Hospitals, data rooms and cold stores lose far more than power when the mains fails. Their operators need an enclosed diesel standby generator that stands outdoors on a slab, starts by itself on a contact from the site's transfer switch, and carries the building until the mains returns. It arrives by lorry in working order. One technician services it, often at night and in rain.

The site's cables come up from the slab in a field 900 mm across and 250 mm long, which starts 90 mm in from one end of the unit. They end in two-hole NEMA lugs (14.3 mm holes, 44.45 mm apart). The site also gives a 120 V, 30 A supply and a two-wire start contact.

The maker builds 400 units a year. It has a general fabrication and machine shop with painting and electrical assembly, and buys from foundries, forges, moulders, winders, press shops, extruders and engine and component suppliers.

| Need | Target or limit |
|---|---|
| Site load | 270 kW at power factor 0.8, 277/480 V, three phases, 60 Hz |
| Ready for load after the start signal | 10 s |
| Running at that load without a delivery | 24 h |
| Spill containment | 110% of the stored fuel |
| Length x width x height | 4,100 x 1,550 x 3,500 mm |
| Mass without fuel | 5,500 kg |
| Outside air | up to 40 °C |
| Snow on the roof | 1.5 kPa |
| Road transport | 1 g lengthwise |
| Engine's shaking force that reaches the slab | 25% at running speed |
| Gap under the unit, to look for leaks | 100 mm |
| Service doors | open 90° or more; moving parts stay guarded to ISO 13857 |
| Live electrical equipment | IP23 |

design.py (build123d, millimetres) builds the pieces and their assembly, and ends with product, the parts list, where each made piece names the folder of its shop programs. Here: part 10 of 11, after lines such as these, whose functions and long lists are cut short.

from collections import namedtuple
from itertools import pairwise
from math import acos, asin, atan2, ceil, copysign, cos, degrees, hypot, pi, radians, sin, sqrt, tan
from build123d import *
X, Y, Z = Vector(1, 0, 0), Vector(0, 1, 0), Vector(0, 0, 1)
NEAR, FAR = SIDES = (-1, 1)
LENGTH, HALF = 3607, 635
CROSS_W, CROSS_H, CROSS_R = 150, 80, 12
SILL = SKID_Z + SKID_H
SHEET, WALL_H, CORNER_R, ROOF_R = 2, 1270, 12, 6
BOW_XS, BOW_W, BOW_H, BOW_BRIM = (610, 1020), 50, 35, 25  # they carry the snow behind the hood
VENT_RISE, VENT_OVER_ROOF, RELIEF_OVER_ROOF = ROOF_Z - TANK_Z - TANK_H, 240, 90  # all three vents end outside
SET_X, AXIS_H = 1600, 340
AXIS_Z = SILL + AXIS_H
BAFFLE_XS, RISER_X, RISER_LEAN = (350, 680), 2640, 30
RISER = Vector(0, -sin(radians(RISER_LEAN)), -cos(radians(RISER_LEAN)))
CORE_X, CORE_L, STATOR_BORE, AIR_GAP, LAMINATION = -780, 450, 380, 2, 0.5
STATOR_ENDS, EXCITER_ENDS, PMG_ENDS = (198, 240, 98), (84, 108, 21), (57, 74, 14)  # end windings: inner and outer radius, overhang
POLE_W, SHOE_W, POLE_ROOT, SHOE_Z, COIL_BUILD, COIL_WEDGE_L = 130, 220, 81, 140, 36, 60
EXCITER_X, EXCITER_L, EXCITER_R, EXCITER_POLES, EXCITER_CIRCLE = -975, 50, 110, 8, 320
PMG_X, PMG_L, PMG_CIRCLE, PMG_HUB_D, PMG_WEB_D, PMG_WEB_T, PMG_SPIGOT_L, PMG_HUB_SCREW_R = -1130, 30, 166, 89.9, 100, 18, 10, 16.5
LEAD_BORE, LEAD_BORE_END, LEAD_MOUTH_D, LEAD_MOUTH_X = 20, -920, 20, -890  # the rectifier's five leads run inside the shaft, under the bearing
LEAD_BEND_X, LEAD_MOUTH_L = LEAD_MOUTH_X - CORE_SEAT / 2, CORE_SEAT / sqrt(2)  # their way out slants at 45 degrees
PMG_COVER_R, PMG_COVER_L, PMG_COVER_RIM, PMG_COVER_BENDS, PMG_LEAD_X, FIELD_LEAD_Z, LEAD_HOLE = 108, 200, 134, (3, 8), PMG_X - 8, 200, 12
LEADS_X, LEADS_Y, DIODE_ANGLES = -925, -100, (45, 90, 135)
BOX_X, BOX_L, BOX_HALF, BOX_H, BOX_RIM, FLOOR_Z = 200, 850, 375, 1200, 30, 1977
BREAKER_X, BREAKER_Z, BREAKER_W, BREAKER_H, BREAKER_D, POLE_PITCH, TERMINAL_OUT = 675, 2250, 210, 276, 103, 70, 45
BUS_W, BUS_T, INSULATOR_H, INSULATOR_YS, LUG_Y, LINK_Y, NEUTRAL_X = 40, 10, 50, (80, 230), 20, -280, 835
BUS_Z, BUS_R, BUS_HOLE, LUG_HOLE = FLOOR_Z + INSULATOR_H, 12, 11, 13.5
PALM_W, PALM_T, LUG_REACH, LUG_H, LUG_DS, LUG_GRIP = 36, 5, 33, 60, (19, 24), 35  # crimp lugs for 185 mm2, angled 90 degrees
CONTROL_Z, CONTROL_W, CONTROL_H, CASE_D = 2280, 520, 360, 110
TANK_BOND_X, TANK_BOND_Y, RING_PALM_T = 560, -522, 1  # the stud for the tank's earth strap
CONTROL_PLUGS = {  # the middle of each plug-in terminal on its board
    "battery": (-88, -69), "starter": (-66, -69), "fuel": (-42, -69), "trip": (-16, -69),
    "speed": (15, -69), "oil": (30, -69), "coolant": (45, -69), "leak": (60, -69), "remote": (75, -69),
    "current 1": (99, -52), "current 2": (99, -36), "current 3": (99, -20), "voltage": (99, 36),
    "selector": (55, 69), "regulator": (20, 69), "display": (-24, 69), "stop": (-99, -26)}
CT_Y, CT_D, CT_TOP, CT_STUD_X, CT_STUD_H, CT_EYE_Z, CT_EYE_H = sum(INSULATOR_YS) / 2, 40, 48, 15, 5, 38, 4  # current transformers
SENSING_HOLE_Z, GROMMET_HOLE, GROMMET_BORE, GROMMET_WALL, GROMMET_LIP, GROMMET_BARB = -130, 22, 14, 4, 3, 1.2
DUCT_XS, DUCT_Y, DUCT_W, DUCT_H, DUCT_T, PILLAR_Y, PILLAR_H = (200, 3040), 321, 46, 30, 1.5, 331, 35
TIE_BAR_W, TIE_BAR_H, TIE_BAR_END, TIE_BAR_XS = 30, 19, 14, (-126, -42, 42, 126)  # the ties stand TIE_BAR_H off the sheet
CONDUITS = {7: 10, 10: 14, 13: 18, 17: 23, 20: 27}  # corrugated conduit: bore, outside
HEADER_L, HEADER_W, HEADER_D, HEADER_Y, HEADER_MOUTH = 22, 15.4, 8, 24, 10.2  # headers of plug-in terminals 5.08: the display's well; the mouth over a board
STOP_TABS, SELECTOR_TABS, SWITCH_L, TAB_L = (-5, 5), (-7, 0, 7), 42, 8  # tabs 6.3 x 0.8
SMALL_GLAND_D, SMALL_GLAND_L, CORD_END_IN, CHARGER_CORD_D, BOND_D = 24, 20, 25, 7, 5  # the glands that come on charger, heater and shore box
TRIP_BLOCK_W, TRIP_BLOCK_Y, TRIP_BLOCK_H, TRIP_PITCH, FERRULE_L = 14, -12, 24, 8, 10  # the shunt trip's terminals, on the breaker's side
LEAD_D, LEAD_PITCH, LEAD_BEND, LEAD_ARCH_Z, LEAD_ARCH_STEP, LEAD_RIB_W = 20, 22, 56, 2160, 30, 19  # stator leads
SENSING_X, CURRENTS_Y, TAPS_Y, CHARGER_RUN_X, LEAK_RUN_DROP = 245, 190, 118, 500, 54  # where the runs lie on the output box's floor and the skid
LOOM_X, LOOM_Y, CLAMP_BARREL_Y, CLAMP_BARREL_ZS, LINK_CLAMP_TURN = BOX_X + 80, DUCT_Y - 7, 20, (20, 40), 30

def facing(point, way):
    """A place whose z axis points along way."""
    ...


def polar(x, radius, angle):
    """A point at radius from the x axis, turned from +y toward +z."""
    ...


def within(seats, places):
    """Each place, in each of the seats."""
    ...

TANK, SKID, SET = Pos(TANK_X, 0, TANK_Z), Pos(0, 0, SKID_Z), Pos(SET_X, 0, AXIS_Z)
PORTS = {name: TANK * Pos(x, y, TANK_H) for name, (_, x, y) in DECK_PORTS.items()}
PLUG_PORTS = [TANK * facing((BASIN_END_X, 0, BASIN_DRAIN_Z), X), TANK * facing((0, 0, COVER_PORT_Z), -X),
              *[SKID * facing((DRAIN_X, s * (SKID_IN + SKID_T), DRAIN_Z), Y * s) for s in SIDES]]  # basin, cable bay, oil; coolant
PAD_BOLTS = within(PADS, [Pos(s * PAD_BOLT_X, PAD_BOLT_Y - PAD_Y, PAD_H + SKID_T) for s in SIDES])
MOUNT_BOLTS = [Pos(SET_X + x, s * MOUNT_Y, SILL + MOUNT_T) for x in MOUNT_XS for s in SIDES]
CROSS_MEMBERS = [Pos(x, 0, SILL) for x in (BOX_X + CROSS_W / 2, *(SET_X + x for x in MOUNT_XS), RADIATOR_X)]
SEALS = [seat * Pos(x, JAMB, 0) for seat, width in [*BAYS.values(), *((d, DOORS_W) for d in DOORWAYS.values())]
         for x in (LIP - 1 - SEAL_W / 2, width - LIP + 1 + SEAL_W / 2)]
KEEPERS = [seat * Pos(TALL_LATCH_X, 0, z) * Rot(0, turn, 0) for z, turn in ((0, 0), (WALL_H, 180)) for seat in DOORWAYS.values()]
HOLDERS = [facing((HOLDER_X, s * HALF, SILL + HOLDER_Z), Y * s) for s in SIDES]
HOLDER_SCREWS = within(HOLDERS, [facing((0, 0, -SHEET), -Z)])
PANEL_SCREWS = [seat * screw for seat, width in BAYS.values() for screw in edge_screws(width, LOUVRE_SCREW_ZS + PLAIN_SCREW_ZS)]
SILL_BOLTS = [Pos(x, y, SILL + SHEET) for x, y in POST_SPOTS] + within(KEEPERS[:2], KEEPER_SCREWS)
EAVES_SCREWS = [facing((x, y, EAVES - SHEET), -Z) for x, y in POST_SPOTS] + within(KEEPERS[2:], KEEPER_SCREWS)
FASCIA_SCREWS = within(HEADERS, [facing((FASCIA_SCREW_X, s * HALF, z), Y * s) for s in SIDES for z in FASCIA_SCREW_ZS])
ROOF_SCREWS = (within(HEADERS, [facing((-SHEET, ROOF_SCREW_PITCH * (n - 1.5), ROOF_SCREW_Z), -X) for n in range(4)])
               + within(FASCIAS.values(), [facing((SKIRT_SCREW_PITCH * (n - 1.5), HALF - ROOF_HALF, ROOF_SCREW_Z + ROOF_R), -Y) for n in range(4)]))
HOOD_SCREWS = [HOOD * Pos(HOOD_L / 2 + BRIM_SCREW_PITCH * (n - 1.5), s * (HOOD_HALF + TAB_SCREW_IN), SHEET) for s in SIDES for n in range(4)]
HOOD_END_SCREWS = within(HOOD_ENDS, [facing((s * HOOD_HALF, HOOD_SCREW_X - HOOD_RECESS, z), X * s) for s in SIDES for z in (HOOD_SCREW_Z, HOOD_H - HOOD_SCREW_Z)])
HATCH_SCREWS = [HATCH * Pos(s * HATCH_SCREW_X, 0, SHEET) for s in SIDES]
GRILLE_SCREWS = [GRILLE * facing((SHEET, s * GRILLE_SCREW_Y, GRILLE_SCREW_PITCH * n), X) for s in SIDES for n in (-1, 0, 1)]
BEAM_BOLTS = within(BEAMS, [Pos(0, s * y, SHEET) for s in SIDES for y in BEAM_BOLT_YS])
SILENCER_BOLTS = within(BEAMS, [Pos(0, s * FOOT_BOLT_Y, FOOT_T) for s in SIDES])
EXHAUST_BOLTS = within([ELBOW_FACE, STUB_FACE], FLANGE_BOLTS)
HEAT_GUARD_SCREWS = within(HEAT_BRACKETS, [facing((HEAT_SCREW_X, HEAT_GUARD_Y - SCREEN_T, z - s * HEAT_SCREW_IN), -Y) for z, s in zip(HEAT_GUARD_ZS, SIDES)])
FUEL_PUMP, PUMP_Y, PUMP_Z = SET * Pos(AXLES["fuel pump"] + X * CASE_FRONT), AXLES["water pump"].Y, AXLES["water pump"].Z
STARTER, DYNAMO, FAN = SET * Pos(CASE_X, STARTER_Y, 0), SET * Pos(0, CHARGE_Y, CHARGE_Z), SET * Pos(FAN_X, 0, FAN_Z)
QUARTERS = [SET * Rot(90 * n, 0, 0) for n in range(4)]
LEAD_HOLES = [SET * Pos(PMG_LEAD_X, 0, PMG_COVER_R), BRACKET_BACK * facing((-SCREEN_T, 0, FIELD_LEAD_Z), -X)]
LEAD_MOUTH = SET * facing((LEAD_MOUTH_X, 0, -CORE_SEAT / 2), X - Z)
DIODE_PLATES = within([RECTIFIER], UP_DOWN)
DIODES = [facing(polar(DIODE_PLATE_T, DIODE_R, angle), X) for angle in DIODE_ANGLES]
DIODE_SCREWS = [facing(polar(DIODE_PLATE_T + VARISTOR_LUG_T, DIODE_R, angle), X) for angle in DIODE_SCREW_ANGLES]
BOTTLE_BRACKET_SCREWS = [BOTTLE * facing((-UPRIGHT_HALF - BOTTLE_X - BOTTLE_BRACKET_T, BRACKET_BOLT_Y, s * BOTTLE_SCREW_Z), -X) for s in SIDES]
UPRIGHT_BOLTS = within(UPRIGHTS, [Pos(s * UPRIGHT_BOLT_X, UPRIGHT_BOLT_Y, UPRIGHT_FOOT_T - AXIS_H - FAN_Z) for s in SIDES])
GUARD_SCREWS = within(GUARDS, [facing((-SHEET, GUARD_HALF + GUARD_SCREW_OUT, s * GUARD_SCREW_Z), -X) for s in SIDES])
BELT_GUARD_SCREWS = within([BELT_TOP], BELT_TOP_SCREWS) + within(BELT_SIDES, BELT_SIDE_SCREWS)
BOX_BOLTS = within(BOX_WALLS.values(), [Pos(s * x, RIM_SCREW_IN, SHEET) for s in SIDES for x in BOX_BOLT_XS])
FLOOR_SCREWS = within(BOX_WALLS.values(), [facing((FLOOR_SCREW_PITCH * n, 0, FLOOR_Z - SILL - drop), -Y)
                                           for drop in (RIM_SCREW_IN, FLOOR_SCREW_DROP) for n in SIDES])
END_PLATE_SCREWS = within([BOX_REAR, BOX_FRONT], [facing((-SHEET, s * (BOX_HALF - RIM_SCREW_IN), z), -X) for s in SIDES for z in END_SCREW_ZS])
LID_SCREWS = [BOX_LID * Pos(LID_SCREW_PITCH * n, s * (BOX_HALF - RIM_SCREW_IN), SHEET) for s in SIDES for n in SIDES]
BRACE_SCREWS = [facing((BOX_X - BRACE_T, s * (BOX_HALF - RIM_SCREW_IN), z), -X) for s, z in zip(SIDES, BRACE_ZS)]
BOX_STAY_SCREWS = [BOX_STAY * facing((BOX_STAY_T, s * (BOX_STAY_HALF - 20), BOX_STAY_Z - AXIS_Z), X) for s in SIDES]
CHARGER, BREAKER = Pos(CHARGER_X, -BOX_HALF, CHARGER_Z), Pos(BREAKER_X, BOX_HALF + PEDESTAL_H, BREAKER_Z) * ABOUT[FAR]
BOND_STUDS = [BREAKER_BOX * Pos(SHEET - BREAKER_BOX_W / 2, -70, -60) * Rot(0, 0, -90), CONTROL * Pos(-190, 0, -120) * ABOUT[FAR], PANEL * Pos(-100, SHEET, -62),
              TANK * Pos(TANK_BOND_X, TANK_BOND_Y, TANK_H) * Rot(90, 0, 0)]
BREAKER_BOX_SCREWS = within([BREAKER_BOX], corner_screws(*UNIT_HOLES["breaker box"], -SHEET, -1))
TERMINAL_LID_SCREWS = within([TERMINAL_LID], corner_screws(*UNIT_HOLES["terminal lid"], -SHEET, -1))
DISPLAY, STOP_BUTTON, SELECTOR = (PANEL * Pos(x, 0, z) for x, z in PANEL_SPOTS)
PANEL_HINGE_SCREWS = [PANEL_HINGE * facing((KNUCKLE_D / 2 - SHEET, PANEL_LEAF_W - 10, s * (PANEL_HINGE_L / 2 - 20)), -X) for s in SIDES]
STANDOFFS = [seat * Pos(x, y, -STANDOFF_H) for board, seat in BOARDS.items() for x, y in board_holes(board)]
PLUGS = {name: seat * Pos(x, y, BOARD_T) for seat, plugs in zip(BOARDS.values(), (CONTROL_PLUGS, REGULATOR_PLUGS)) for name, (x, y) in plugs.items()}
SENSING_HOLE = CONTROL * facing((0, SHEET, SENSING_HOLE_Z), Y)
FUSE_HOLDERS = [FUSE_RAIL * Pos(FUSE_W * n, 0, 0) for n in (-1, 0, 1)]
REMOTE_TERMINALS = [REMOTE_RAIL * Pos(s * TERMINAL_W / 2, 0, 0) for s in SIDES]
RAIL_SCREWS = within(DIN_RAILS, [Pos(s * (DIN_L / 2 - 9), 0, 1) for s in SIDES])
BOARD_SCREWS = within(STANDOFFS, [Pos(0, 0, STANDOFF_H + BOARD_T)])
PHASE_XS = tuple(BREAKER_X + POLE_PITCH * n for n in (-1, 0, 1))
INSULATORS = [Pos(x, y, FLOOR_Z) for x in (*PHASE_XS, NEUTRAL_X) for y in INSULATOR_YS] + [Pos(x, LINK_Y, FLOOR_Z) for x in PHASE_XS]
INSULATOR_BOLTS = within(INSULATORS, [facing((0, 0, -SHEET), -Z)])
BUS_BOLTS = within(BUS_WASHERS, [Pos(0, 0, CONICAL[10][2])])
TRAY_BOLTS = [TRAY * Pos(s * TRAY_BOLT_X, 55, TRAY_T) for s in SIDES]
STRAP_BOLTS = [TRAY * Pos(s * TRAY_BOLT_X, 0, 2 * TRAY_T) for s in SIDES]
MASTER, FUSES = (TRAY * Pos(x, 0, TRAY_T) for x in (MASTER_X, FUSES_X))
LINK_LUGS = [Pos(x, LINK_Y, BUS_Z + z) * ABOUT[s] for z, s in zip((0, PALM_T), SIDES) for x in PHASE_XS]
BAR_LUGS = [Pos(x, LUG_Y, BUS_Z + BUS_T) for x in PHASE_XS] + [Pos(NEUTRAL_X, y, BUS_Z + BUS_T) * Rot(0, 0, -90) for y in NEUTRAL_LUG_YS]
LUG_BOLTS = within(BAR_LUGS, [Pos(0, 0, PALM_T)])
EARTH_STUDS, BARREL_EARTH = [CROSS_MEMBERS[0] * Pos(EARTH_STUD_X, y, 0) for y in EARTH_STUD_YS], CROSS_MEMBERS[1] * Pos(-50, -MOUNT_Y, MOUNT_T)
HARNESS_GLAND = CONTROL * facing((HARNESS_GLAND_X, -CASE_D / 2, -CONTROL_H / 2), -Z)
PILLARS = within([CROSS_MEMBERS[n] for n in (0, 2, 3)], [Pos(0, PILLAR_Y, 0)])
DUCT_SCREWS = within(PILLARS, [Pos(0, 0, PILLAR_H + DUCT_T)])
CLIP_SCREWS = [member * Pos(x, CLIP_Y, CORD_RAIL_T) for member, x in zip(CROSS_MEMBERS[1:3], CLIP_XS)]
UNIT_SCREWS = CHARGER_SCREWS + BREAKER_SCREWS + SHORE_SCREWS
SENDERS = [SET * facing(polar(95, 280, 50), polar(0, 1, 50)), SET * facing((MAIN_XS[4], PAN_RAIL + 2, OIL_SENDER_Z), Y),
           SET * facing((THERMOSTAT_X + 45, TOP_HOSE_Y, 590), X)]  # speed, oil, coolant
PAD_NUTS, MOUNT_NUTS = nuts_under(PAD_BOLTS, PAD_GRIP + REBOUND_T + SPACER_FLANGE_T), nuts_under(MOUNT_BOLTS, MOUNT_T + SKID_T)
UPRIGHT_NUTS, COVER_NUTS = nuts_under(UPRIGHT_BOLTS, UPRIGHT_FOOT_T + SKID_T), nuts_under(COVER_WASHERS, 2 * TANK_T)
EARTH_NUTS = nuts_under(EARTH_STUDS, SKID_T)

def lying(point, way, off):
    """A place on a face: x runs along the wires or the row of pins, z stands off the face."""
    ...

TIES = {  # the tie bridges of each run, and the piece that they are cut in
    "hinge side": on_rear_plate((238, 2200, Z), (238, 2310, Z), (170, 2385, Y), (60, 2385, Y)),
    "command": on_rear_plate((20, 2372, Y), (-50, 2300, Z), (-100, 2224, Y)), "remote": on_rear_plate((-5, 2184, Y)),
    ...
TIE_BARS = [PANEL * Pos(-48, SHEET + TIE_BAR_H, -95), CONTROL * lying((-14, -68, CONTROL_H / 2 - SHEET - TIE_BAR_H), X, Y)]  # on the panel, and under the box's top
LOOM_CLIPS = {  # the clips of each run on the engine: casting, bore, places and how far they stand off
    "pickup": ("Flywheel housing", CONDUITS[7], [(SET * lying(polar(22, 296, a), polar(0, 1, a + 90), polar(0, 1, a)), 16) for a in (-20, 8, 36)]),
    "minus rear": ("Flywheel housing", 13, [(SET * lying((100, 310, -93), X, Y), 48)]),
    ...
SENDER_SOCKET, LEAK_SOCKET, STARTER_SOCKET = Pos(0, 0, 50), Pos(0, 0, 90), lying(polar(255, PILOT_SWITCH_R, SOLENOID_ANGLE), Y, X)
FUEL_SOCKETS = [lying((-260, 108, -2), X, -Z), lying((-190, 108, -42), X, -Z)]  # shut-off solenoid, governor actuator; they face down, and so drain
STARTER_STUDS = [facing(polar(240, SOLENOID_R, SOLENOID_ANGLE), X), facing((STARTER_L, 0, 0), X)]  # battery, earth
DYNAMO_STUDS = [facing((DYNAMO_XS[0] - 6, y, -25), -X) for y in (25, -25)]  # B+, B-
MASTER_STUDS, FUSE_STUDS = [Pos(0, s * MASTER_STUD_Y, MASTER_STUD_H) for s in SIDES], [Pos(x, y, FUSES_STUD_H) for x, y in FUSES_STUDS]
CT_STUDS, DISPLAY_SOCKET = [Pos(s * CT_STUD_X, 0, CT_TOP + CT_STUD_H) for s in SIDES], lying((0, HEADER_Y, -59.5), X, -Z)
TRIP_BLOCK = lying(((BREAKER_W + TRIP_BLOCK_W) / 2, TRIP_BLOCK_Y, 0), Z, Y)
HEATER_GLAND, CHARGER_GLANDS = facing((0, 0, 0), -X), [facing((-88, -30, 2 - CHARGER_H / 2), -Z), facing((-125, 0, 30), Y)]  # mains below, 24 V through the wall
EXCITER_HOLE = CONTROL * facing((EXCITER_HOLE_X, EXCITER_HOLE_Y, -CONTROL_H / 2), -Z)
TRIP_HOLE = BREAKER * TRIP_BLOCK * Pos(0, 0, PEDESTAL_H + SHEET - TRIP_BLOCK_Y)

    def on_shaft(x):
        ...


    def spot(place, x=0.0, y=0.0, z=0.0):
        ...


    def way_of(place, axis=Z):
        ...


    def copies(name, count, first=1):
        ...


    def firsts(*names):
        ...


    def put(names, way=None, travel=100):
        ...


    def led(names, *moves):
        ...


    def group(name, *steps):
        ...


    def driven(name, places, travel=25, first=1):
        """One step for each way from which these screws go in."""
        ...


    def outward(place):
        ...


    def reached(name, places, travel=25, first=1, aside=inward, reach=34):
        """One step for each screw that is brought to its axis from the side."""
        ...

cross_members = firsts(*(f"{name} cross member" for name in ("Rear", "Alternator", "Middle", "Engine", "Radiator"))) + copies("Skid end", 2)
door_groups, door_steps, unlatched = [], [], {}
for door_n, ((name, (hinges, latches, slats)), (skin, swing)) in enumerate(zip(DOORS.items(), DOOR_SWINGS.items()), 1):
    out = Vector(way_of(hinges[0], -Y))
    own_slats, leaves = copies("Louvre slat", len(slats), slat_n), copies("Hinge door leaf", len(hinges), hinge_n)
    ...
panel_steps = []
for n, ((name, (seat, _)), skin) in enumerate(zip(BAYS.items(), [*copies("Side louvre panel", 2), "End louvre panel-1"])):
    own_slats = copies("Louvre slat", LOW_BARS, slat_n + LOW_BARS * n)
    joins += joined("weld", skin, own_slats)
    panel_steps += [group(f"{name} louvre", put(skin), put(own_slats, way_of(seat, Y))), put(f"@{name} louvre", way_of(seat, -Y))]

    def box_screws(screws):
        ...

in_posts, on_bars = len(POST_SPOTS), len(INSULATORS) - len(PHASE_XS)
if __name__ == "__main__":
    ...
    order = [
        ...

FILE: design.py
        group("output box", put("Box floor-1"), put(firsts("Floor grommet", "Earth grommet"), Z), put("@rail 1", Z), *driven("Rail screw", RAIL_SCREWS[:2]),
              put("Near box wall-1", -Y), group("far wall", put("Far box wall-1"), put("Breaker pedestal-1", Y)), put("@far wall", Y),
              *driven("Floor screw", FLOOR_SCREWS), put("Box brace-1", -X), *box_screws(BRACE_SCREWS),
              put("Site earth terminal-1", Y), put("Site earth bolt-1", Y), put("Site earth nut-1", -Y), put("Lead grommet-4", -Y),
              put(firsts("Battery charger", "Shore terminal box"), -Y), put(firsts("Breaker case", "Breaker toggle"), Y), *reached("Unit screw", UNIT_SCREWS, 100, aside=lambda _: -X),
              put(copies("Insulator", len(INSULATORS)), Z, 520), *driven("Insulator bolt", INSULATOR_BOLTS),
              *[led(f"@phase {n}", Z * 40, Y * -160, Z * 520) for n in (1, 2, 3)], put("Neutral bar-1", Y, 520),
              put(copies("Load bar", 3), Y), *driven("Bar bolt", BUS_BOLTS[:on_bars], 35), *driven("Bar bolt", BUS_BOLTS[len(INSULATORS):], 35, len(INSULATORS) + 1),
              group("control box", put("Control box-1"), put("Tie bar-2", X)),
              group("rear plate", put("Box rear plate-1"), put(copies("Standoff", len(STANDOFFS)), X, 20), put("Bond stud-2", -X), put("@control box", -X),
                    put([*firsts("Harness gland", "Remote gland"), "Lead grommet-3"], -Z), led(firsts("Gland nut", "Remote gland nut"), Z * 40, X * -CASE_D),
                    put(firsts("Control board", "Regulator board"), -X, CASE_D + 10),
                    *driven("Board screw", BOARD_SCREWS), put("Sensing grommet-1", X), put("@rail 2", -X),
                    *driven("Rail screw", RAIL_SCREWS[2:], first=3)),
              put("@rear plate", -X), put("Box front plate-1", X), *box_screws(END_PLATE_SCREWS), put("@breaker box", Y, 220), *box_screws(BREAKER_BOX_SCREWS),
              put("Terminal lid-1", Y), *driven("Lid screw", TERMINAL_LID_SCREWS, first=3)),
        group("hold-down", put("Battery hold-down-1"), put("Battery pad-1", -Z, 220)),
        group("roof", put("Roof-1"), put(copies("Roof bow", len(BOW_XS)) + copies("Lid weld nut", 2), -Z), put(["Vent grommet-1", *copies("Relief grommet", 2)], Z)),
        group("silencer core", put("Transfer tube-1"), put("Ported baffle-1", -X, 200), put("Silencer baffle-1", X), put("Tail pipe-1", X, 260)),
        group("silencer", put("Silencer shell-1"), put("@silencer core", X, 1400), put("Silencer rear head-1", -X), put("Silencer front head-1", X, 400),
              put("Silencer inlet-1", RISER), put("Silencer flange-1", RISER), put("Silencer bracket-1", -X), put("Silencer bracket-2", -Z, 160)),
        group("set", put("Near skid rail-1"), put(cross_members, Y), put("Far skid rail-1", Y), put(copies("Tray bearer", 2), -Y),
              *driven("Drain coupling", PLUG_PORTS[2:], 50), *driven("Pipe plug", PLUG_PORTS[2:], first=3),
              put("@power train", Z, 300), *driven("Mount bolt", MOUNT_BOLTS, 60), *driven("Mount nut", MOUNT_NUTS, 90),
              *driven("Earth stud", EARTH_STUDS, 40), *driven("Earth nut", EARTH_NUTS, 90), *driven("Barrel earth bolt", [BARREL_EARTH]),
              *driven("Duct pillar", PILLARS), put("Harness duct-1", Y, 400), *driven("Duct screw", DUCT_SCREWS, 45),
              put("@radiator", X, 400), *driven("Upright bolt", UPRIGHT_BOLTS, 40), *driven("Upright nut", UPRIGHT_NUTS, 90),
              put("Fan guard-1", Y, 600), put("Fan guard-2", -Y, 600), led("Belt guard side-1", Y * -40, Z * 200, Y * -400),
              put("Belt guard side-2", Y, 200), led("Belt guard-1", Z * 15, Y * -1000),
              *reached("Guard screw", GUARD_SCREWS + BELT_GUARD_SCREWS[:4], aside=outward, reach=HALF), *driven("Guard screw", BELT_GUARD_SCREWS[4:], first=9),
              put("@bottle", Y, 200), *driven("Bracket screw", BOTTLE_BRACKET_SCREWS), put("Cord rail-1", -Y, 400), *driven("Clip screw", CLIP_SCREWS),
              put("@output box", Z, 1300), *driven("Box bolt", BOX_BOLTS), *box_screws(BOX_STAY_SCREWS),
              # the output box comes down open: the stator's leads are bolted on from above, and the looms go into the control box, before both are shut
              put(copies("Link lug", 3), Z, 520), put(copies("Link lug", 3, 4), Z, 520), *driven("Bar bolt", BUS_BOLTS[on_bars:len(INSULATORS)], 35, on_bars + 1),
              put(copies("Bar lug", 6), Z, 520), *driven("Lug bolt", LUG_BOLTS, 40),
              *[led(copies("Lug nut", 3, first), Z * -20, aside, Z * 520) for first, aside in ((4, X * -40), (1, Y * -36))],
              led("@tray", Z * 20, Y * 300), *driven("Tray bolt", TRAY_BOLTS),
              put("Box top plate-1", Z), *box_screws(LID_SCREWS), led("@control panel", Y * 18, X * -100), *box_screws(PANEL_HINGE_SCREWS),
              *[led(battery, Z * 50, Y * 300) for battery in copies("Battery", 2)],
              led("@hold-down", Z * 40, Y * 300), *driven("Hold-down bolt", STRAP_BOLTS),
              led(copies("Negative post clamp", 2) + copies("Positive post clamp", 2), Z * 30, Y * 200),
              *[put(firsts(*(f"{side} {name} post" for name in ("corner", "middle", "front"))), Y * s) for side, s in zip(("Near", "Far"), SIDES)],
              put("End fascia-1", -X), put("End fascia-2", X), put("Near fascia-1", -Y), put(copies("Silencer beam", 2), Y), put("Far fascia-1", Y),
              *[put(f"Latch keeper-{n}", way_of(place, -Y)) for n, place in enumerate(KEEPERS, 1)],
              *[step for name, screws in (("Sill bolt", SILL_BOLTS), ("Eaves screw", EAVES_SCREWS))
                for step in reached(name, screws[:in_posts]) + reached(name, screws[in_posts:], 25, in_posts + 1, outward)],
              *driven("Fascia screw", FASCIA_SCREWS),
              *driven("Beam bolt", BEAM_BOLTS, 60), put("@roof", Z), *driven("Roof screw", ROOF_SCREWS, 90),
              put("Exhaust gasket-2", Z, 300), put("@silencer", Z, 300),
              *driven("Silencer bolt", SILENCER_BOLTS[:2], 400), *driven("Silencer bolt", SILENCER_BOLTS[2:], 120, 3),
              *[led(f"Exhaust bolt-{n}", RISER * 190, X * copysign(70, bolt.position.X - RISER_X), Y * -HALF) for n, bolt in enumerate(EXHAUST_BOLTS[4:], 5)],
              {**put("Silencer blanket-1"), "in_place": "tied"},
              put(copies("Heat guard bracket", 2), -Y, 520), led(copies("Heat bracket bolt", 4), Y * -330, X * -60, Y * -150),
              put("Heat guard-1", -Y, 200), *driven("Heat guard screw", HEAT_GUARD_SCREWS),
              put("Hatch gasket-1", Z), put(firsts("Hood end", "Filler hatch"), Z), put("Hood outlet end-1", X, 200), put("Silencer hood-1", Z, 400),
              *driven("Hood screw", HOOD_SCREWS + HOOD_END_SCREWS), *driven("Lid screw", HATCH_SCREWS),
              *driven("Door seal", within(SEALS, [facing((0, 0, 0), -Y)]), 50), *panel_steps,
              put("Side panel-1", -Y), put("Side panel-2", Y), put("End panel-1", -X), put("Radiator grille-1", X), *reached("Panel screw", PANEL_SCREWS, 200, reach=46),
              *driven("Panel screw", GRILLE_SCREWS, first=len(PANEL_SCREWS) + 1),
              *driven("Door holder", HOLDERS), *driven("Holder screw", HOLDER_SCREWS, 15), *door_groups, *door_steps),
        put(copies("Timber block", 4)), put("@tank", Z), put(copies("Isolator pad", 4), Z), put("@set", Z, 700),
        *[led([f"Rebound bush-{n}", f"Rebound spacer-{n}"], Z * -90, outward(bolt) * 100) for n, bolt in enumerate(PAD_BOLTS, 1)],
        *driven("Pad bolt", PAD_BOLTS, 110), *reached("Pad nut", PAD_NUTS, 40, aside=outward),
        put(copies("Emergency vent", 2), Z, VENT_RISE + 20), put("Tank vent-1", Z, VENT_RISE + 20),
    ]

    # ------------------------------------------------------------ wiring
    # Supplies and what they feed:
    #   277/480 V 451 A, stator: twelve 185 mm2 leads to three phase bars, three links and the neutral; bars to the 600 A breaker
    #   66 V 4 A, PMG: to the regulator board, which gives the exciter field 30 V 3.5 A, and 90 V on a fault
    #   50 V 55 A, exciter rotor: through six diodes to the four field coils
    #   24 V, two batteries in series: 70 mm2 through the master switch to the starter (565 A for seconds); from its studs to the charging
    #     alternator (45 A); through a 20 A fuse each, from the master switch to the control board (10 A) and from the charger (10 A)
    #   24 V, control board, behind its 15 A fuse: to the starter's magnetic switch (4 A), fuel solenoid and governor, breaker shunt trip and display; from
    #     the speed, oil and coolant sensors, leak switch, stop button (which breaks the fuel solenoid's feed), selector, current transformers and phase bars
    #   120 V 30 A, shore terminal box: through 6 A to the battery charger (3 A), and 30 A to the coolant heater (2.5 kW, with thermostat and cut-out)
    #   Earth: 70 mm2 from the neutral, the barrel and the site's terminal to bare spots on the skid, and 35 mm2 from the tank across the isolators
    #     Bonds lead from the shore terminal box to the skid, the breaker box to the site's terminal, and the control panel by its box to the skid
    # The doors lock and have no interlock: behind them fan, belts, blower, bars and exhaust have guards that only a tool takes off.
    Stop = namedtuple("Stop", "entry start ways")  # an end or a hold, the point where its wires come free, and the ways in which they may leave
    REACHES = {"ring": 11, "ferrule": 5, "flag": 4, "screw": 2, "solder": 1, "weld": 1, "lead": 0, "Deutsch": 26, "pluggable": 10}
    EARTH = "green-yellow"

    def on_set(x, y, z):
        return (SET * Pos(x, y, z)).position

    def end(on, by, place, **more):
        """The wires leave along the place's z."""
        entry = {"on": on, "by": by, "at": spot(place), "out": way_of(place), "row": way_of(place, X), **more}
        return Stop(entry, Vector(spot(place, z=REACHES[by.split()[0]])), [Vector(more.get("exit", entry["out"]))])

    def ring(on, d, face, out, wire_d=4, **more):
        """A ring lug on a stud that stands along the face's z."""
        out = Vector(out).normalized()
        entry = {"on": on, "by": f"ring M{d}", "at": spot(face), "out": list(out), "row": way_of(face), **more}
        return Stop(entry, Vector(spot(face, z=RING_PALM_T + wire_d / 2)) + out * REACHES["ring"], [out])

    def crimp(on, lug, place, **more):
        """A cable that is crimped into the upright barrel of a lug or clamp."""
        return Stop({"on": on, "drawn": lug, "by": "ferrule", "at": spot(place), "out": way_of(place), **more}, place.position, [Z])

    def header(name, ref, **more):
        """A plug-in screw terminal of its header's pitch, 5.08 or 7.62; the wires take ferrules."""
        entry = {"board": "Control board-1" if name in CONTROL_PLUGS else "Regulator board-1", "ref": f"J{ref}", "keyed": "coding pegs and label", **more}
        return Stop(entry, Vector(spot(PLUGS[name], z=HEADER_MOUTH + REACHES["pluggable"])), [-X])

    def headers(refs, **more):
        return {f"{name} plug": header(name, ref, **more) for name, ref in refs.items()}

    def terminals(unit, gland, **more):
        """The screw terminals behind a unit's gland."""
        return end(unit, "screw", gland * Pos(0, 0, -CORD_END_IN), pitch=2, **more)

    def hold(at, way, **how):
        way = Vector(way).normalized()
        return Stop({**how, "at": list(at), "along": list(way)}, Vector(at), [way, -way])

    def breakout(at, way):
        return hold(at, way)._replace(ways=[])

    def tie(on, bridge, d, **more):
        return hold(spot(bridge, z=d / 2), way_of(bridge, X), tie=on, **more)

    def ties(name, *ds, **more):
        """Cable ties on all bridges of a run; the last diameter holds for the rest."""
        piece, bridges = TIES[name]
        return {f"{name} {n + 1}": tie(f"{piece}-1", bridge, ds[min(n, len(ds) - 1)], **more) for n, bridge in enumerate(bridges)}

    def clips(*names):
        return {f"{name} {n}": hold(spot(place), way_of(place, X), by=f"{LOOM_CLIPS[name][0]}-1")
                for name in names for n, (place, _) in enumerate(LOOM_CLIPS[name][2], 1)}

    def gripped(by, place, z=0.0, **more):
        return hold(spot(place, z=z), way_of(place), by=by, **more)

    def gland_on(unit, gland):
        return gripped(unit, gland, SMALL_GLAND_L - 2)

    def row(name, first, last):
        step = 1 if last > first else -1
        return [f"{name} {n}" for n in range(first, last + step, step)]

    def run(radius, *way, **more):
        """Ends and holds by name, the corners between them, and the slack that a stretch gets."""
        return radius, way, more

    def lead_out(stop, toward, radius):
        """The corner at which wires that have left a stop turn toward a point."""
        gap = toward - stop.start
        way = max(stop.ways, key=gap.dot, default=gap)
        return [stop.start + way * min(radius, 0.4 * gap.length)] if way.get_angle(gap) > 3 else []

    def stretch(start, corners, finish, radius, slack, dressed):
        """The free length between two stops, and the points at which it rounds its corners."""
        ahead, behind = [*corners, finish.start][0], [start.start, *corners][-1]
        corners = [*lead_out(start, ahead, radius), *corners, *lead_out(finish, behind, radius)]
        legs = [b - a for a, b in pairwise([start.start, *corners, finish.start])]
        halves = [max(radians(a.get_angle(b)) / 2, 0.001) for a, b in pairwise(legs)]
        wanted = [radius * tan(half) for half in halves]
        room = [leg.length / max(leg.length, sum(pair)) for leg, pair in zip(legs, pairwise([0, *wanted, 0]))]
        radii = [radius * min(pair) for pair in pairwise(room)]
        length = sum(leg.length for leg in legs) - sum(2 * r * (tan(half) - half) for r, half in zip(radii, halves))
        middles = [corner + (b.normalized() - a.normalized()) * (r * (1 / cos(half) - 1) / (2 * sin(half)))
                   for corner, (a, b), r, half in zip(corners, pairwise(legs), radii, halves)]
        return [ceil(round(length + slack, 1)), *[spot(Pos(point)) for point in (corners if dressed else middles)]]

    def harness(name, after, ends, holds, runs, wires=(), cables=()):
        stops, laid = ends | holds, []
        for radius, way, more in runs:
            via, named = [way[0]], [n for n, step in enumerate(way) if isinstance(step, str)]
            for a, b in pairwise(named):
                slack = sum(step for step in way[a + 1:b] if isinstance(step, int))
                corners = [Vector(step) for step in way[a + 1:b] if not isinstance(step, int)]
                via += [*stretch(stops[way[a]], corners, stops[way[b]], radius, slack, more.get("dressed")), way[b]]
            laid.append({"via": via, **more})
        return {"name": name, "after": after, "ends": {key: stop.entry for key, stop in ends.items()}, "holds": {key: stop.entry for key, stop in holds.items()},
                "runs": laid, "wires": list(wires), "cables": list(cables)}

    def wire(net, start, finish, kind, amps=0.0):
        return [net, *(pin if "." in pin else f"{pin}.1" for pin in (start, finish)), kind, amps]

    def pin_to_pin(start, finish, size, amps, **colours):
        return [wire(net, f"{start}.{n}", f"{finish}.{n}", f"{size} {colour}", amps) for n, (net, colour) in enumerate(colours.items(), 1)]

    def over(plug, height, y=0.0, z=0.0):
        """A point so high over a plug's board, and so far beside the plug."""
        return PLUGS[plug].position + Vector(-height, y, z)

    # Rotor: it turns as one, so nothing flexes; its leads are banded to the shaft with glass tape, sleeved in the bore, and set in resin at the hub
    def coil_tail(copy, coil, at, lean, by, **more):
        return end(copy, by, coil * facing(at, lean), **more)

    def pole_tail(n, side, lean):
        return coil_tail(f"Field coil-{n + 1}", QUARTERS[n], (CORE_X - 4 - COIL_BUILD, side * 40, 100), lean, "weld")

    diode_tags = within(within(DIODE_PLATES, DIODES), [Pos(0, 0, 15)])
    hub_end, phases = on_set(PMG_X - PMG_WEB_T - PMG_SPIGOT_L, 0, 0), dict(zip("UVW", ("brown", "black", "grey")))
    plate_rings = [plate * DIODE_SCREWS[0] for plate in DIODE_PLATES]
    mouth_turn, later = spot(LEAD_MOUTH, z=26), {"after": "Rectifier screw-1"}

    def toward_axis(place):
        return Vector(0, -place.position.Y, AXIS_Z - place.position.Z)

    rotor_leads = harness(
        "Rotor leads", "@exciter rotor",
        {**{f"exciter {phase}": end("Exciter rotor winding-1", "weld", SET * facing(polar(EXCITER_X + EXCITER_L + EXCITER_ENDS[2], 101, 250 + 20 * n), X))
            for n, phase in enumerate(phases)},
         **{f"diode {phase}": end(f"Diode-{n + 1}", "solder", facing(diode_tags[n].position, toward_axis(diode_tags[n])), **later) for n, phase in enumerate(phases)},
         **{f"link {phase}": end(f"Diode-{n + 1}", "solder", facing(spot(diode_tags[n], z=8), -Z), **later) for n, phase in enumerate(phases)},
         **{f"reverse {phase}": end(f"Reverse diode-{3 - n}", "solder", facing(spot(diode_tags[5 - n], z=8), Z), **later) for n, phase in enumerate(phases)},
         **{f"{pole} plate": ring(f"Diode plate-{n}", 6, place, toward_axis(place), 6, **later) for n, (pole, place) in enumerate(zip(("plus", "minus"), plate_rings), 1)},
         "field start": pole_tail(3, 1, (-1, 0.5, -0.5)), "field finish": pole_tail(2, -1, (-1, -0.5, -0.5)),
         **{f"pole {n + 1} finish": pole_tail(n, -1, (-1, -1, -1)) for n in (3, 0, 1)}, **{f"pole {n + 1} start": pole_tail(n, 1, (-1, 1, -1)) for n in (0, 1, 2)}},
        {"hub": hold(hub_end + X * 4, X, by="glue", on="PMG hub-1", **later), "mouth": gripped("Rotor shaft-1", LEAD_MOUTH, -16),
         "band": hold(on_set(*polar(LEAD_MOUTH_X + 32, 59, 285)), (1, 0.5, 0.15), by="tape", on="Rotor shaft-1")},
        [run(45, "hub", on_set(LEAD_BEND_X, 0, 0), "mouth", cover="sleeve"), run(20, "mouth", spot(LEAD_MOUTH, z=4), "band"),
         *[run(18, "mouth", mouth_turn, on_set(*polar(LEAD_MOUTH_X + 18, 101, 250 + 20 * n)), f"exciter {phase}") for n, phase in enumerate(phases)],
         *[run(28, "hub", (tag.position.X, 0, AXIS_Z), f"diode {phase}") for phase, tag in zip(phases, diode_tags)],
         *[run(10, f"link {phase}", f"reverse {phase}") for phase in phases],
         *[run(22, "hub", (spot(plate_rings[0], z=4)[0], 0, AXIS_Z), f"{pole} plate") for pole in ("plus", "minus")],
         *[run(20, "band", f"field {tail}") for tail in ("start", "finish")], *[run(20, f"pole {(n - 1) % 4 + 1} finish", f"pole {n + 1} start") for n in range(3)]],
        [*[wire(phase, f"exciter {phase}", f"diode {phase}", f"16 mm2 PTFE {colour}", 45) for phase, colour in phases.items()],
         *[wire(phase, f"link {phase}", f"reverse {phase}", f"6 mm2 PTFE {colour}", 32) for phase, colour in phases.items()],
         wire("F+", "plus plate", "field start", "16 mm2 PTFE red", 55), wire("F-", "minus plate", "field finish", "16 mm2 PTFE blue", 55),
         *[wire(f"POLE{n + 1}", f"pole {(n - 1) % 4 + 1} finish", f"pole {n + 1} start", "16 mm2 PTFE white", 55) for n in range(3)]])

    # Stator: each lead rises in its lane, by side of the rib and row, and arches over into its lug, so many steps higher than the lowest
    lanes = {"T1": (-1, 0, 0, "Bar lug-1"), "T2": (-1, 1, 1, "Bar lug-2"), "T3": (1, 0, 0, "Bar lug-3"),
             "T4": (-1, 4, 1, "Link lug-4"), "T5": (1, 3, 3, "Link lug-5"), "T6": (1, 4, 1, "Link lug-6"),
             "T7": (-1, 5, 0, "Link lug-1"), "T8": (-1, 3, 2, "Link lug-2"), "T9": (1, 5, 0, "Link lug-3"),
             "T10": (1, 1, 1, "Bar lug-4"), "T11": (1, 2, 0, "Bar lug-5"), "T12": (-1, 2, 2, "Bar lug-6")}
    lug_seats = dict(zip(copies("Bar lug", 6) + copies("Link lug", 6),
                         zip(BAR_LUGS + LINK_LUGS, copies("Phase bar", 3) + 3 * ["Neutral bar-1"] + 2 * copies("Insulator", 3, on_bars + 1),
                             ["L1", "L2", "L3", *"NNN", *2 * ["LINK1", "LINK2", "LINK3"]])))
    lead_ends, lead_ties, lead_runs, lead_wires = {}, {}, [], []
    for lead, (side, lane, level, lug) in lanes.items():
        (place, seat, net), x, y, top = lug_seats[lug], LEADS_X + side * LEAD_D, LEADS_Y + LEAD_PITCH * (2.5 - lane), LEAD_ARCH_Z + LEAD_ARCH_STEP * level
        root_x, root_r, out = (CORE_X - STATOR_ENDS[2], 211, -X) if side < 0 else (CORE_X - STATOR_ENDS[2] + 4, 236, Z - X)
        root, barrel = Vector(root_x, y, sqrt(root_r ** 2 - y ** 2)), place * Pos(0, LUG_REACH, LUG_H - LUG_GRIP)
        lead_ends |= {lead: end("Stator winding-1", "lead", SET * facing(root, out)), f"{lead} lug": crimp(seat, lug, barrel)}
        lead_ties[f"{lead} tie"] = hold((SET_X + x, y, FLOOR_Z + GROMMET_LIP), Z, by="tape", on="Floor grommet-1")
        lead_runs.append(run(LEAD_BEND, lead, on_set(*root + out * (root_x - x)), f"{lead} tie", (SET_X + x, y, top), (*spot(barrel)[:2], top), f"{lead} lug", dressed=True))
        lead_wires.append(wire(net, lead, f"{lead} lug", "185 mm2 silicone 600 V black", 451))
    stator_leads = harness("Stator leads", "Lug nut-1", lead_ends, lead_ties, lead_runs, lead_wires)

    # Excitation: the windings' leads run unbroken to the regulator, apart from all signals; with two ties cut, the PMG's cover draws off along them
    def exciter_tail(n, at, lean, **more):
        return coil_tail(f"Exciter field coil-{n}", on_shaft(EXCITER_X) * Rot(360 * (n - 1) / EXCITER_POLES, 0, 0), at, lean, "solder", **more)

    links = range(1, EXCITER_POLES)
    exciter_links = harness(
        "Exciter coil links", "Exciter field coil-1",
        {f"coil {n + step} {tail}": exciter_tail(n + step, (EXCITER_L + 20, side * 14, 130), (0.5, side, -0.4))
         for n in links for step, side, tail in ((0, -1, "finish"), (1, 1, "start"))}, {},
        [run(8, f"coil {n} finish", f"coil {n + 1} start") for n in links],
        [wire(f"COIL{n}", f"coil {n} finish", f"coil {n + 1} start", "1 mm2 PTFE white", 3.5) for n in links])
    exciter_hole, under_floor = EXCITER_HOLE.position, FLOOR_Z - SHEET - 3
    excitation = harness(
        "Excitation leads", "Lug nut-1",
        {"PMG": end("PMG winding-1", "lead", SET * lying((PMG_LEAD_X, 0, PMG_ENDS[1]), Y, Z), pitch=2),
         **{tail: exciter_tail(n, (-12, y, 142), Z, after="Exciter field coil-1") for tail, n, y in (("F1", 1, 0), ("F2", EXCITER_POLES, -24))},
         **headers({"PMG": 1, "field": 2}, fitted_in_place=True)},
        {"cover": gripped("Lead grommet-1", LEAD_HOLES[0]), "screen": gripped("Lead grommet-2", LEAD_HOLES[1]), "box": gripped("Lead grommet-3", EXCITER_HOLE),
         "fork": breakout((485, -15, 1870), Z - X * 0.6), **ties("exciter", 6), **ties("regulator", 6, 6, 4)},
        [run(10, "PMG", "cover"), *[run(15, tail, on_set(EXCITER_X - 12, 0, FIELD_LEAD_Z), "screen") for tail in ("F1", "F2")],
         *[run(30, grommet, "fork", cover="grey sleeve") for grommet in ("cover", "screen")],
         run(16, "fork", "exciter 1", "exciter 2", (BOX_X + 25, exciter_hole.Y, FLOOR_Z - 28), (exciter_hole.X, exciter_hole.Y, FLOOR_Z - 28), "regulator 1", "box", "regulator 2",
             cover="grey sleeve"),
         run(12, "regulator 2", over("PMG", 34, 10, -25), over("PMG", 34), "PMG plug", cover="twisted"),
         run(10, "regulator 2", (BOX_X - 5, exciter_hole.Y, 2205), "regulator 3", over("field", 32, 0, -30), over("field", 32), "field plug", cover="twisted")],
        [*pin_to_pin("PMG", "PMG plug", "1 mm2 PTFE", 4, PMG1="brown", PMG2="black", PMG3="grey"),
         wire("FIELD", "F2", "field plug.1", "1 mm2 PTFE blue", 3.5), wire("LINK", "F1", "field plug.2", "1 mm2 PTFE red", 3.5)])

    # Sensing: all that enters the bars' compartment has 600 V insulation; the taps are sleeved as far as their fuses
    bar_xs, line_colours = (*PHASE_XS, NEUTRAL_X), ("brown", "orange", "yellow", "grey")
    transformers, sensing_hole, tap_y, floor = [Pos(x, CT_Y, BUS_Z) for x in PHASE_XS], SENSING_HOLE.position, INSULATOR_YS[0], FLOOR_Z + 5
    sensing = harness(
        "Sensing harness", "Box screw-5",

        {**headers({"trip": 5, "current 1": 13, "current 2": 14, "current 3": 15, "voltage": 16}, fitted_in_place=True),
         **{f"bar {n}": ring(f"Bar bolt-{2 * n - 1}", 10, Pos(x, tap_y, BUS_Z + BUS_T), (-35, 28, 0)) for n, x in enumerate(bar_xs, 1)},
         **{f"fuse {n} {side}": end(f"Sensing fuse holder-{n}", "ferrule", holder * facing((0, s * 30, 25), Y * s))
            for n, holder in enumerate(FUSE_HOLDERS, 1) for s, side in zip(SIDES, ("load", "line"))},
         **{f"CT{n} S{k}": ring(f"Current transformer-{n}", 5, place * stud, Y) for n, place in enumerate(transformers, 1) for k, stud in enumerate(CT_STUDS, 1)},
         "shunt trip": end("Breaker case-1", "ferrule", BREAKER * TRIP_BLOCK, pitch=TRIP_PITCH)},
        {"grommet": gripped("Sensing grommet-1", SENSING_HOLE, -SHEET / 2), "wall": gripped("Lead grommet-4", TRIP_HOLE, -SHEET / 2),
         **ties("voltage", 10), **ties("trip plug", 6), **ties("sensing drop", 14), **ties("sensing", 14, 13), **ties("fuses", 7), **ties("currents", 12),
         **ties("taps", 10, 9, 8, 5), **ties("trip floor", 6), **ties("trip wall", 6),
         **{f"CT{n} eye": tie(f"Current transformer-{n}", place * lying((0, CT_D / 2 + CT_EYE_H, CT_EYE_Z), X, Y), 8) for n, place in enumerate(transformers[:2], 1)},
         "pairs": breakout(sensing_hole + Vector(-50, 5, 38), Z), "CT0 eye": breakout(spot(transformers[0], -60, CT_D / 2 + 10, CT_EYE_Z), X)},
        [run(12, "voltage plug", over("voltage", 34), over("voltage", 34, -33), over("voltage", -1, -33, -30), "voltage 1", sensing_hole + Vector(-30, -8, 10), "grommet"),
         *[run(14, f"current {n} plug", over(f"current {n}", 25 + 8 * n), "pairs", cover="twisted") for n in (1, 2, 3)],
         run(30, "pairs", sensing_hole - X * 50, "grommet", cover="ties"),
         run(12, "trip plug", over("trip", 33), over("trip", 33, 0, -25), over("trip", -6, -15, -46), "trip plug 1", sensing_hole + Vector(-28, 12, 0), "grommet", cover="twisted"),
         run(28, "grommet", sensing_hole + X * 42, "sensing drop 1", "sensing 1", "sensing 2", (SENSING_X, CURRENTS_Y, floor), "currents 1", "currents 2",
             (505, CURRENTS_Y, floor), (505, CURRENTS_Y - 3, BUS_Z + CT_EYE_Z), "CT0 eye", "CT1 eye", "CT2 eye", cover="ties"),
         *[run(10, f"CT{n - 1} eye", spot(place * stud, y=26 + 8 * k, z=3), f"CT{n} S{k}") for n, place in enumerate(transformers, 1) for k, stud in enumerate(CT_STUDS, 1)],
         run(20, "sensing 1", (SENSING_X, 80, floor), "fuses 1"), *[run(15, "fuses 1", f"fuse {n} load") for n in (1, 2, 3)],
         run(20, "currents 2", (495, CURRENTS_Y, floor), (495, TAPS_Y, floor), *row("taps", 1, 4), cover="sleeve"),
         *[run(15, "taps 1", f"fuse {n} line", cover="sleeve") for n in (1, 2, 3)],
         *[run(14, f"taps {n}", (x - 35, TAPS_Y, floor), (x - 35, tap_y + 28, BUS_Z + BUS_T + 3), f"bar {n}", cover="sleeve") for n, x in enumerate(bar_xs, 1)],
         run(25, "sensing 2", "trip floor 1", (SENSING_X, 360, floor), "trip wall 1", "trip wall 2", (280, 370, BREAKER_Z), "trip wall 3", "trip wall 4",
             spot(TRIP_HOLE, 0, 30, 25), spot(TRIP_HOLE, z=25), "wall", "shunt trip", cover="twisted")],
        [*[wire(f"L{n}", f"bar {n}", f"fuse {n} line", f"2.5 mm2 silicone 600 V {colour}", 0.01) for n, colour in enumerate(line_colours[:3], 1)],
         *[wire(f"LINE{n}", start, f"voltage plug.{n}", f"1.5 mm2 XLPE 600 V {colour}", 0.01)
           for n, (start, colour) in enumerate(zip([*(f"fuse {n} load" for n in (1, 2, 3)), "bar 4"], line_colours), 1)],
         *[wire(net, f"CT{n} S{k}", f"current {n} plug.{k}", f"2.5 mm2 XLPE 600 V {colour}", 3.8)
           for n in (1, 2, 3) for k, net, colour in ((1, f"CT{n}", line_colours[n - 1]), (2, "MID", "white"))],
         *pin_to_pin("trip plug", "shunt trip", "1.5 mm2 XLPE 600 V", 1, TRIP="red", GND="black")])

    # Control box: the regulator's command, the remote start, and the loom that crosses the panel's hinge along its axis
    control_links = harness(
        "Control links", "Rail screw-3",
        {**headers({"regulator": 17, "command": 3, "remote": 8}),
         **{f"terminal {n}": end(f"Remote start terminal-{n}", "ferrule", place * facing((0, 14, 25), Y)) for n, place in enumerate(REMOTE_TERMINALS, 1)}},
        {**ties("command", 5, 5, 6), **ties("remote", 5)},
        [run(10, "regulator plug", over("regulator", 31), over("regulator", 31, -10, 20), over("regulator", -7, -45, 23), "command 1", (BOX_X - 5, -50, 2372), "command 2",
             (BOX_X - 5, -50, 2224), "command 3", over("command", 31, 10, -20), over("command", 31), "command plug", cover="twisted"),
         run(10, "remote plug", over("remote", 31), over("remote", 31, 0, -22), over("remote", -7, -12, -27), "remote 1", (BOX_X - 5, -35, 2184), (BOX_X - 5, -65, 2224),
             "command 3", cover="twisted"),
         *[run(10, "command 3", spot(place, 0, 50, 25), f"terminal {n}") for n, place in enumerate(REMOTE_TERMINALS, 1)]],
        [*pin_to_pin("regulator plug", "command plug", "0.75 mm2", 0.02, **{"COMMAND": "violet", "GND>RETURN": "black"}),
         wire("REMOTE", "remote plug.1", "terminal 1", "0.75 mm2 blue", 0.01), wire("GND", "remote plug.2", "terminal 2", "0.75 mm2 black", 0.01)])

    def tabs(switch, place, spots, leaving):
        return end(switch, "flag 6.3", place * lying((0, SWITCH_L + TAB_L / 2, 0), X, Y), pitch=spots[1] - spots[0], exit=list(leaving))

    bar_ties = {f"{name} {n}": tie(f"Tie bar-{k}", bar * Pos(x, 0, 0), d) for k, (name, bar, ds) in
                enumerate(zip(("door", "top"), TIE_BARS, ((11, 9, 8, 8), (11, 9))), 1) for n, (x, d) in enumerate(zip(TIE_BAR_XS, ds), 1)}
    panel_loom = harness(
        "Panel loom", "Box screw-25",
        {**headers({"stop": 2, "selector": 9, "display": 18}), "display": end("Display-1", "pluggable 5.08 4", DISPLAY * DISPLAY_SOCKET, keyed="label"),
         "stop": tabs("Stop switch-1", STOP_BUTTON, STOP_TABS, -Z), "selector": tabs("Selector switch-1", SELECTOR, SELECTOR_TABS, -Z),
         "panel stud": ring("Bond stud-3", 6, BOND_STUDS[2] * facing((0, 4, 0), Y), Y),
         "box stud": ring("Bond stud-2", 6, BOND_STUDS[1] * facing((0, 4, 0), Y), Y, after="Tray bolt-1")},
        {**bar_ties, **ties("hinge side", 4, 8), "switches": breakout(spot(SELECTOR, -50, 35, -22), -Y)},
        [run(50, "top 1", bar_ties["top 1"].start + Y * 88, bar_ties["door 1"].start + Y * 69, 30, "door 1", cover="spiral"),
         run(22, *row("door", 1, 4), "switches", cover="spiral"), run(22, "hinge side 2", (BOX_X - 6, 238, 2385), "hinge side 3", "hinge side 4", (BOX_X - 6, 15, 2385),
                                                          bar_ties["top 2"].start - Y * 35, "top 2", "top 1", cover="spiral"),
         run(20, "switches", spot(SELECTOR, -25, 35, -15), spot(STOP_BUTTON, -20, 38, -50), "stop", cover="twisted"),
         run(12, "switches", spot(SELECTOR, 0, SWITCH_L + TAB_L, -24), "selector"),
         run(20, "door 2", spot(DISPLAY, 10, HEADER_Y, -140), "display", cover="twisted"),
         run(18, "door 1", "panel stud"),
         run(20, "box stud", spot(BOND_STUDS[1], 48, 7, 0), "hinge side 1", "hinge side 2"),
         run(12, "stop plug", over("stop", 34), over("stop", 34, 29), over("stop", -5, 29, 25), "hinge side 2", cover="twisted"),
         run(12, "display plug", over("display", 33), over("display", 36, -30, 60), "top 1", cover="twisted"),
         run(12, "selector plug", over("selector", 33), over("selector", 36, -35, 60), "top 2")],
        [*pin_to_pin("stop plug", "stop", "2.5 mm2 flex", 5, FUSED="red", ARMED="orange"),
         *pin_to_pin("selector plug", "selector", "0.75 mm2 flex", 0.01, RUN="blue", GND="black", AUTO="violet"),
         *pin_to_pin("display plug", "display", "0.5 mm2 flex", 0.13, PANEL_24V="red", GND="black", RS485_B="blue", RS485_A="white"),
         wire("PE", "panel stud", "box stud", f"4 mm2 flex {EARTH}")])

    # Engine loom: it lies in slit conduit and is made on a board; its wires pass the gland with their ferrules, and take their plugs inside
    battery_stud, earth_stud = within([STARTER], STARTER_STUDS)
    control_out, control_in, charger_out, charger_in = within([FUSES], FUSE_STUDS)
    master_out, master_in = within([MASTER], MASTER_STUDS)
    senders = dict(zip(("pickup", "oil sender", "coolant sender"), within(SENDERS, [SENDER_SOCKET])))
    fuel_sockets = dict(zip(("fuel solenoid", "governor"), within([FUEL_PUMP], FUEL_SOCKETS)))
    mains_gland, output_gland = within([CHARGER], CHARGER_GLANDS)
    gland, leak, duct_z, flank_x = HARNESS_GLAND.position, PORTS["leak"] * LEAK_SOCKET, SILL + PILLAR_H + 15, CROSS_MEMBERS[0].position.X + CROSS_W / 2 + 5
    engine_plugs = {"battery": 1, "starter": 3, "fuel": 4, "leak": 7, "oil": 10, "coolant": 11, "speed": 12}
    returns = (("dynamo", -15, 7), ("charger", 30, 4), ("control", 65, 4))  # they fan out round the starter's earth stud
    engine_loom = harness(
        "Engine loom", "Tray bolt-1",
        {**headers(engine_plugs, fitted_in_place=True),
         **{name: end(f"Engine sensor-{n}", "Deutsch 2", place, keyed="label") for n, (name, place) in enumerate(senders.items(), 1)},
         **{name: end("Fuel pump-1", "Deutsch 2", place, keyed=f"{colour} housing") for (name, place), colour in zip(fuel_sockets.items(), ("grey", "black"))},
         "magnetic switch": end("Starter case-1", "Deutsch 2", STARTER * STARTER_SOCKET, keyed="label"),
         "leak switch": end("Leak switch-1", "Deutsch 2", leak, keyed="label", after="@set"),
         "control fuse": ring("Battery fuse block-1", 5, control_out, -Y), "charger fuse": ring("Battery fuse block-1", 5, charger_out, -Y),
         "charger": terminals("Battery charger-1", output_gland),
         **{f"{name} return": ring("Starter case-1", 12, earth_stud * Pos(0, 0, RING_PALM_T * n), polar(0, 1, angle), d)
            for n, (name, angle, d) in enumerate(returns, 1)},
         "dynamo feed": ring("Starter case-1", 12, battery_stud * Pos(0, 0, RING_PALM_T), Y - Z, 7),
         **{f"dynamo {pole}": ring("Charging alternator-1", 8, DYNAMO * stud, -Z, 7) for pole, stud in zip(("plus", "minus"), DYNAMO_STUDS)},
         "box stud": ring("Bond stud-2", 6, BOND_STUDS[1] * facing((0, 4 + RING_PALM_T, 0), Y), -Z),
         "skid stud": ring("Earth stud-3", 10, EARTH_STUDS[2] * Pos(0, 0, RING_PALM_T), Y)},
        {"gland": gripped("Harness gland-1", HARNESS_GLAND, -5), "charger gland": gland_on("Battery charger-1", output_gland),
         **ties("loom top", CONDUITS[20]), **ties("loom", CONDUITS[20]), **ties("duct", CONDUITS[20]), **ties("charger", CONDUITS[10]), **ties("leak", CONDUITS[7]),
         "skid branch": breakout((LOOM_X, 340, 1440), Z + Y * 0.3), "fuse branch": breakout(spot(FUSES, 0, -90, 62), Y),
         **clips("pickup", "starter riser", "solenoid", "front riser", "coolant side", "coolant pump", "coolant deck", "coolant end", "dynamo")},
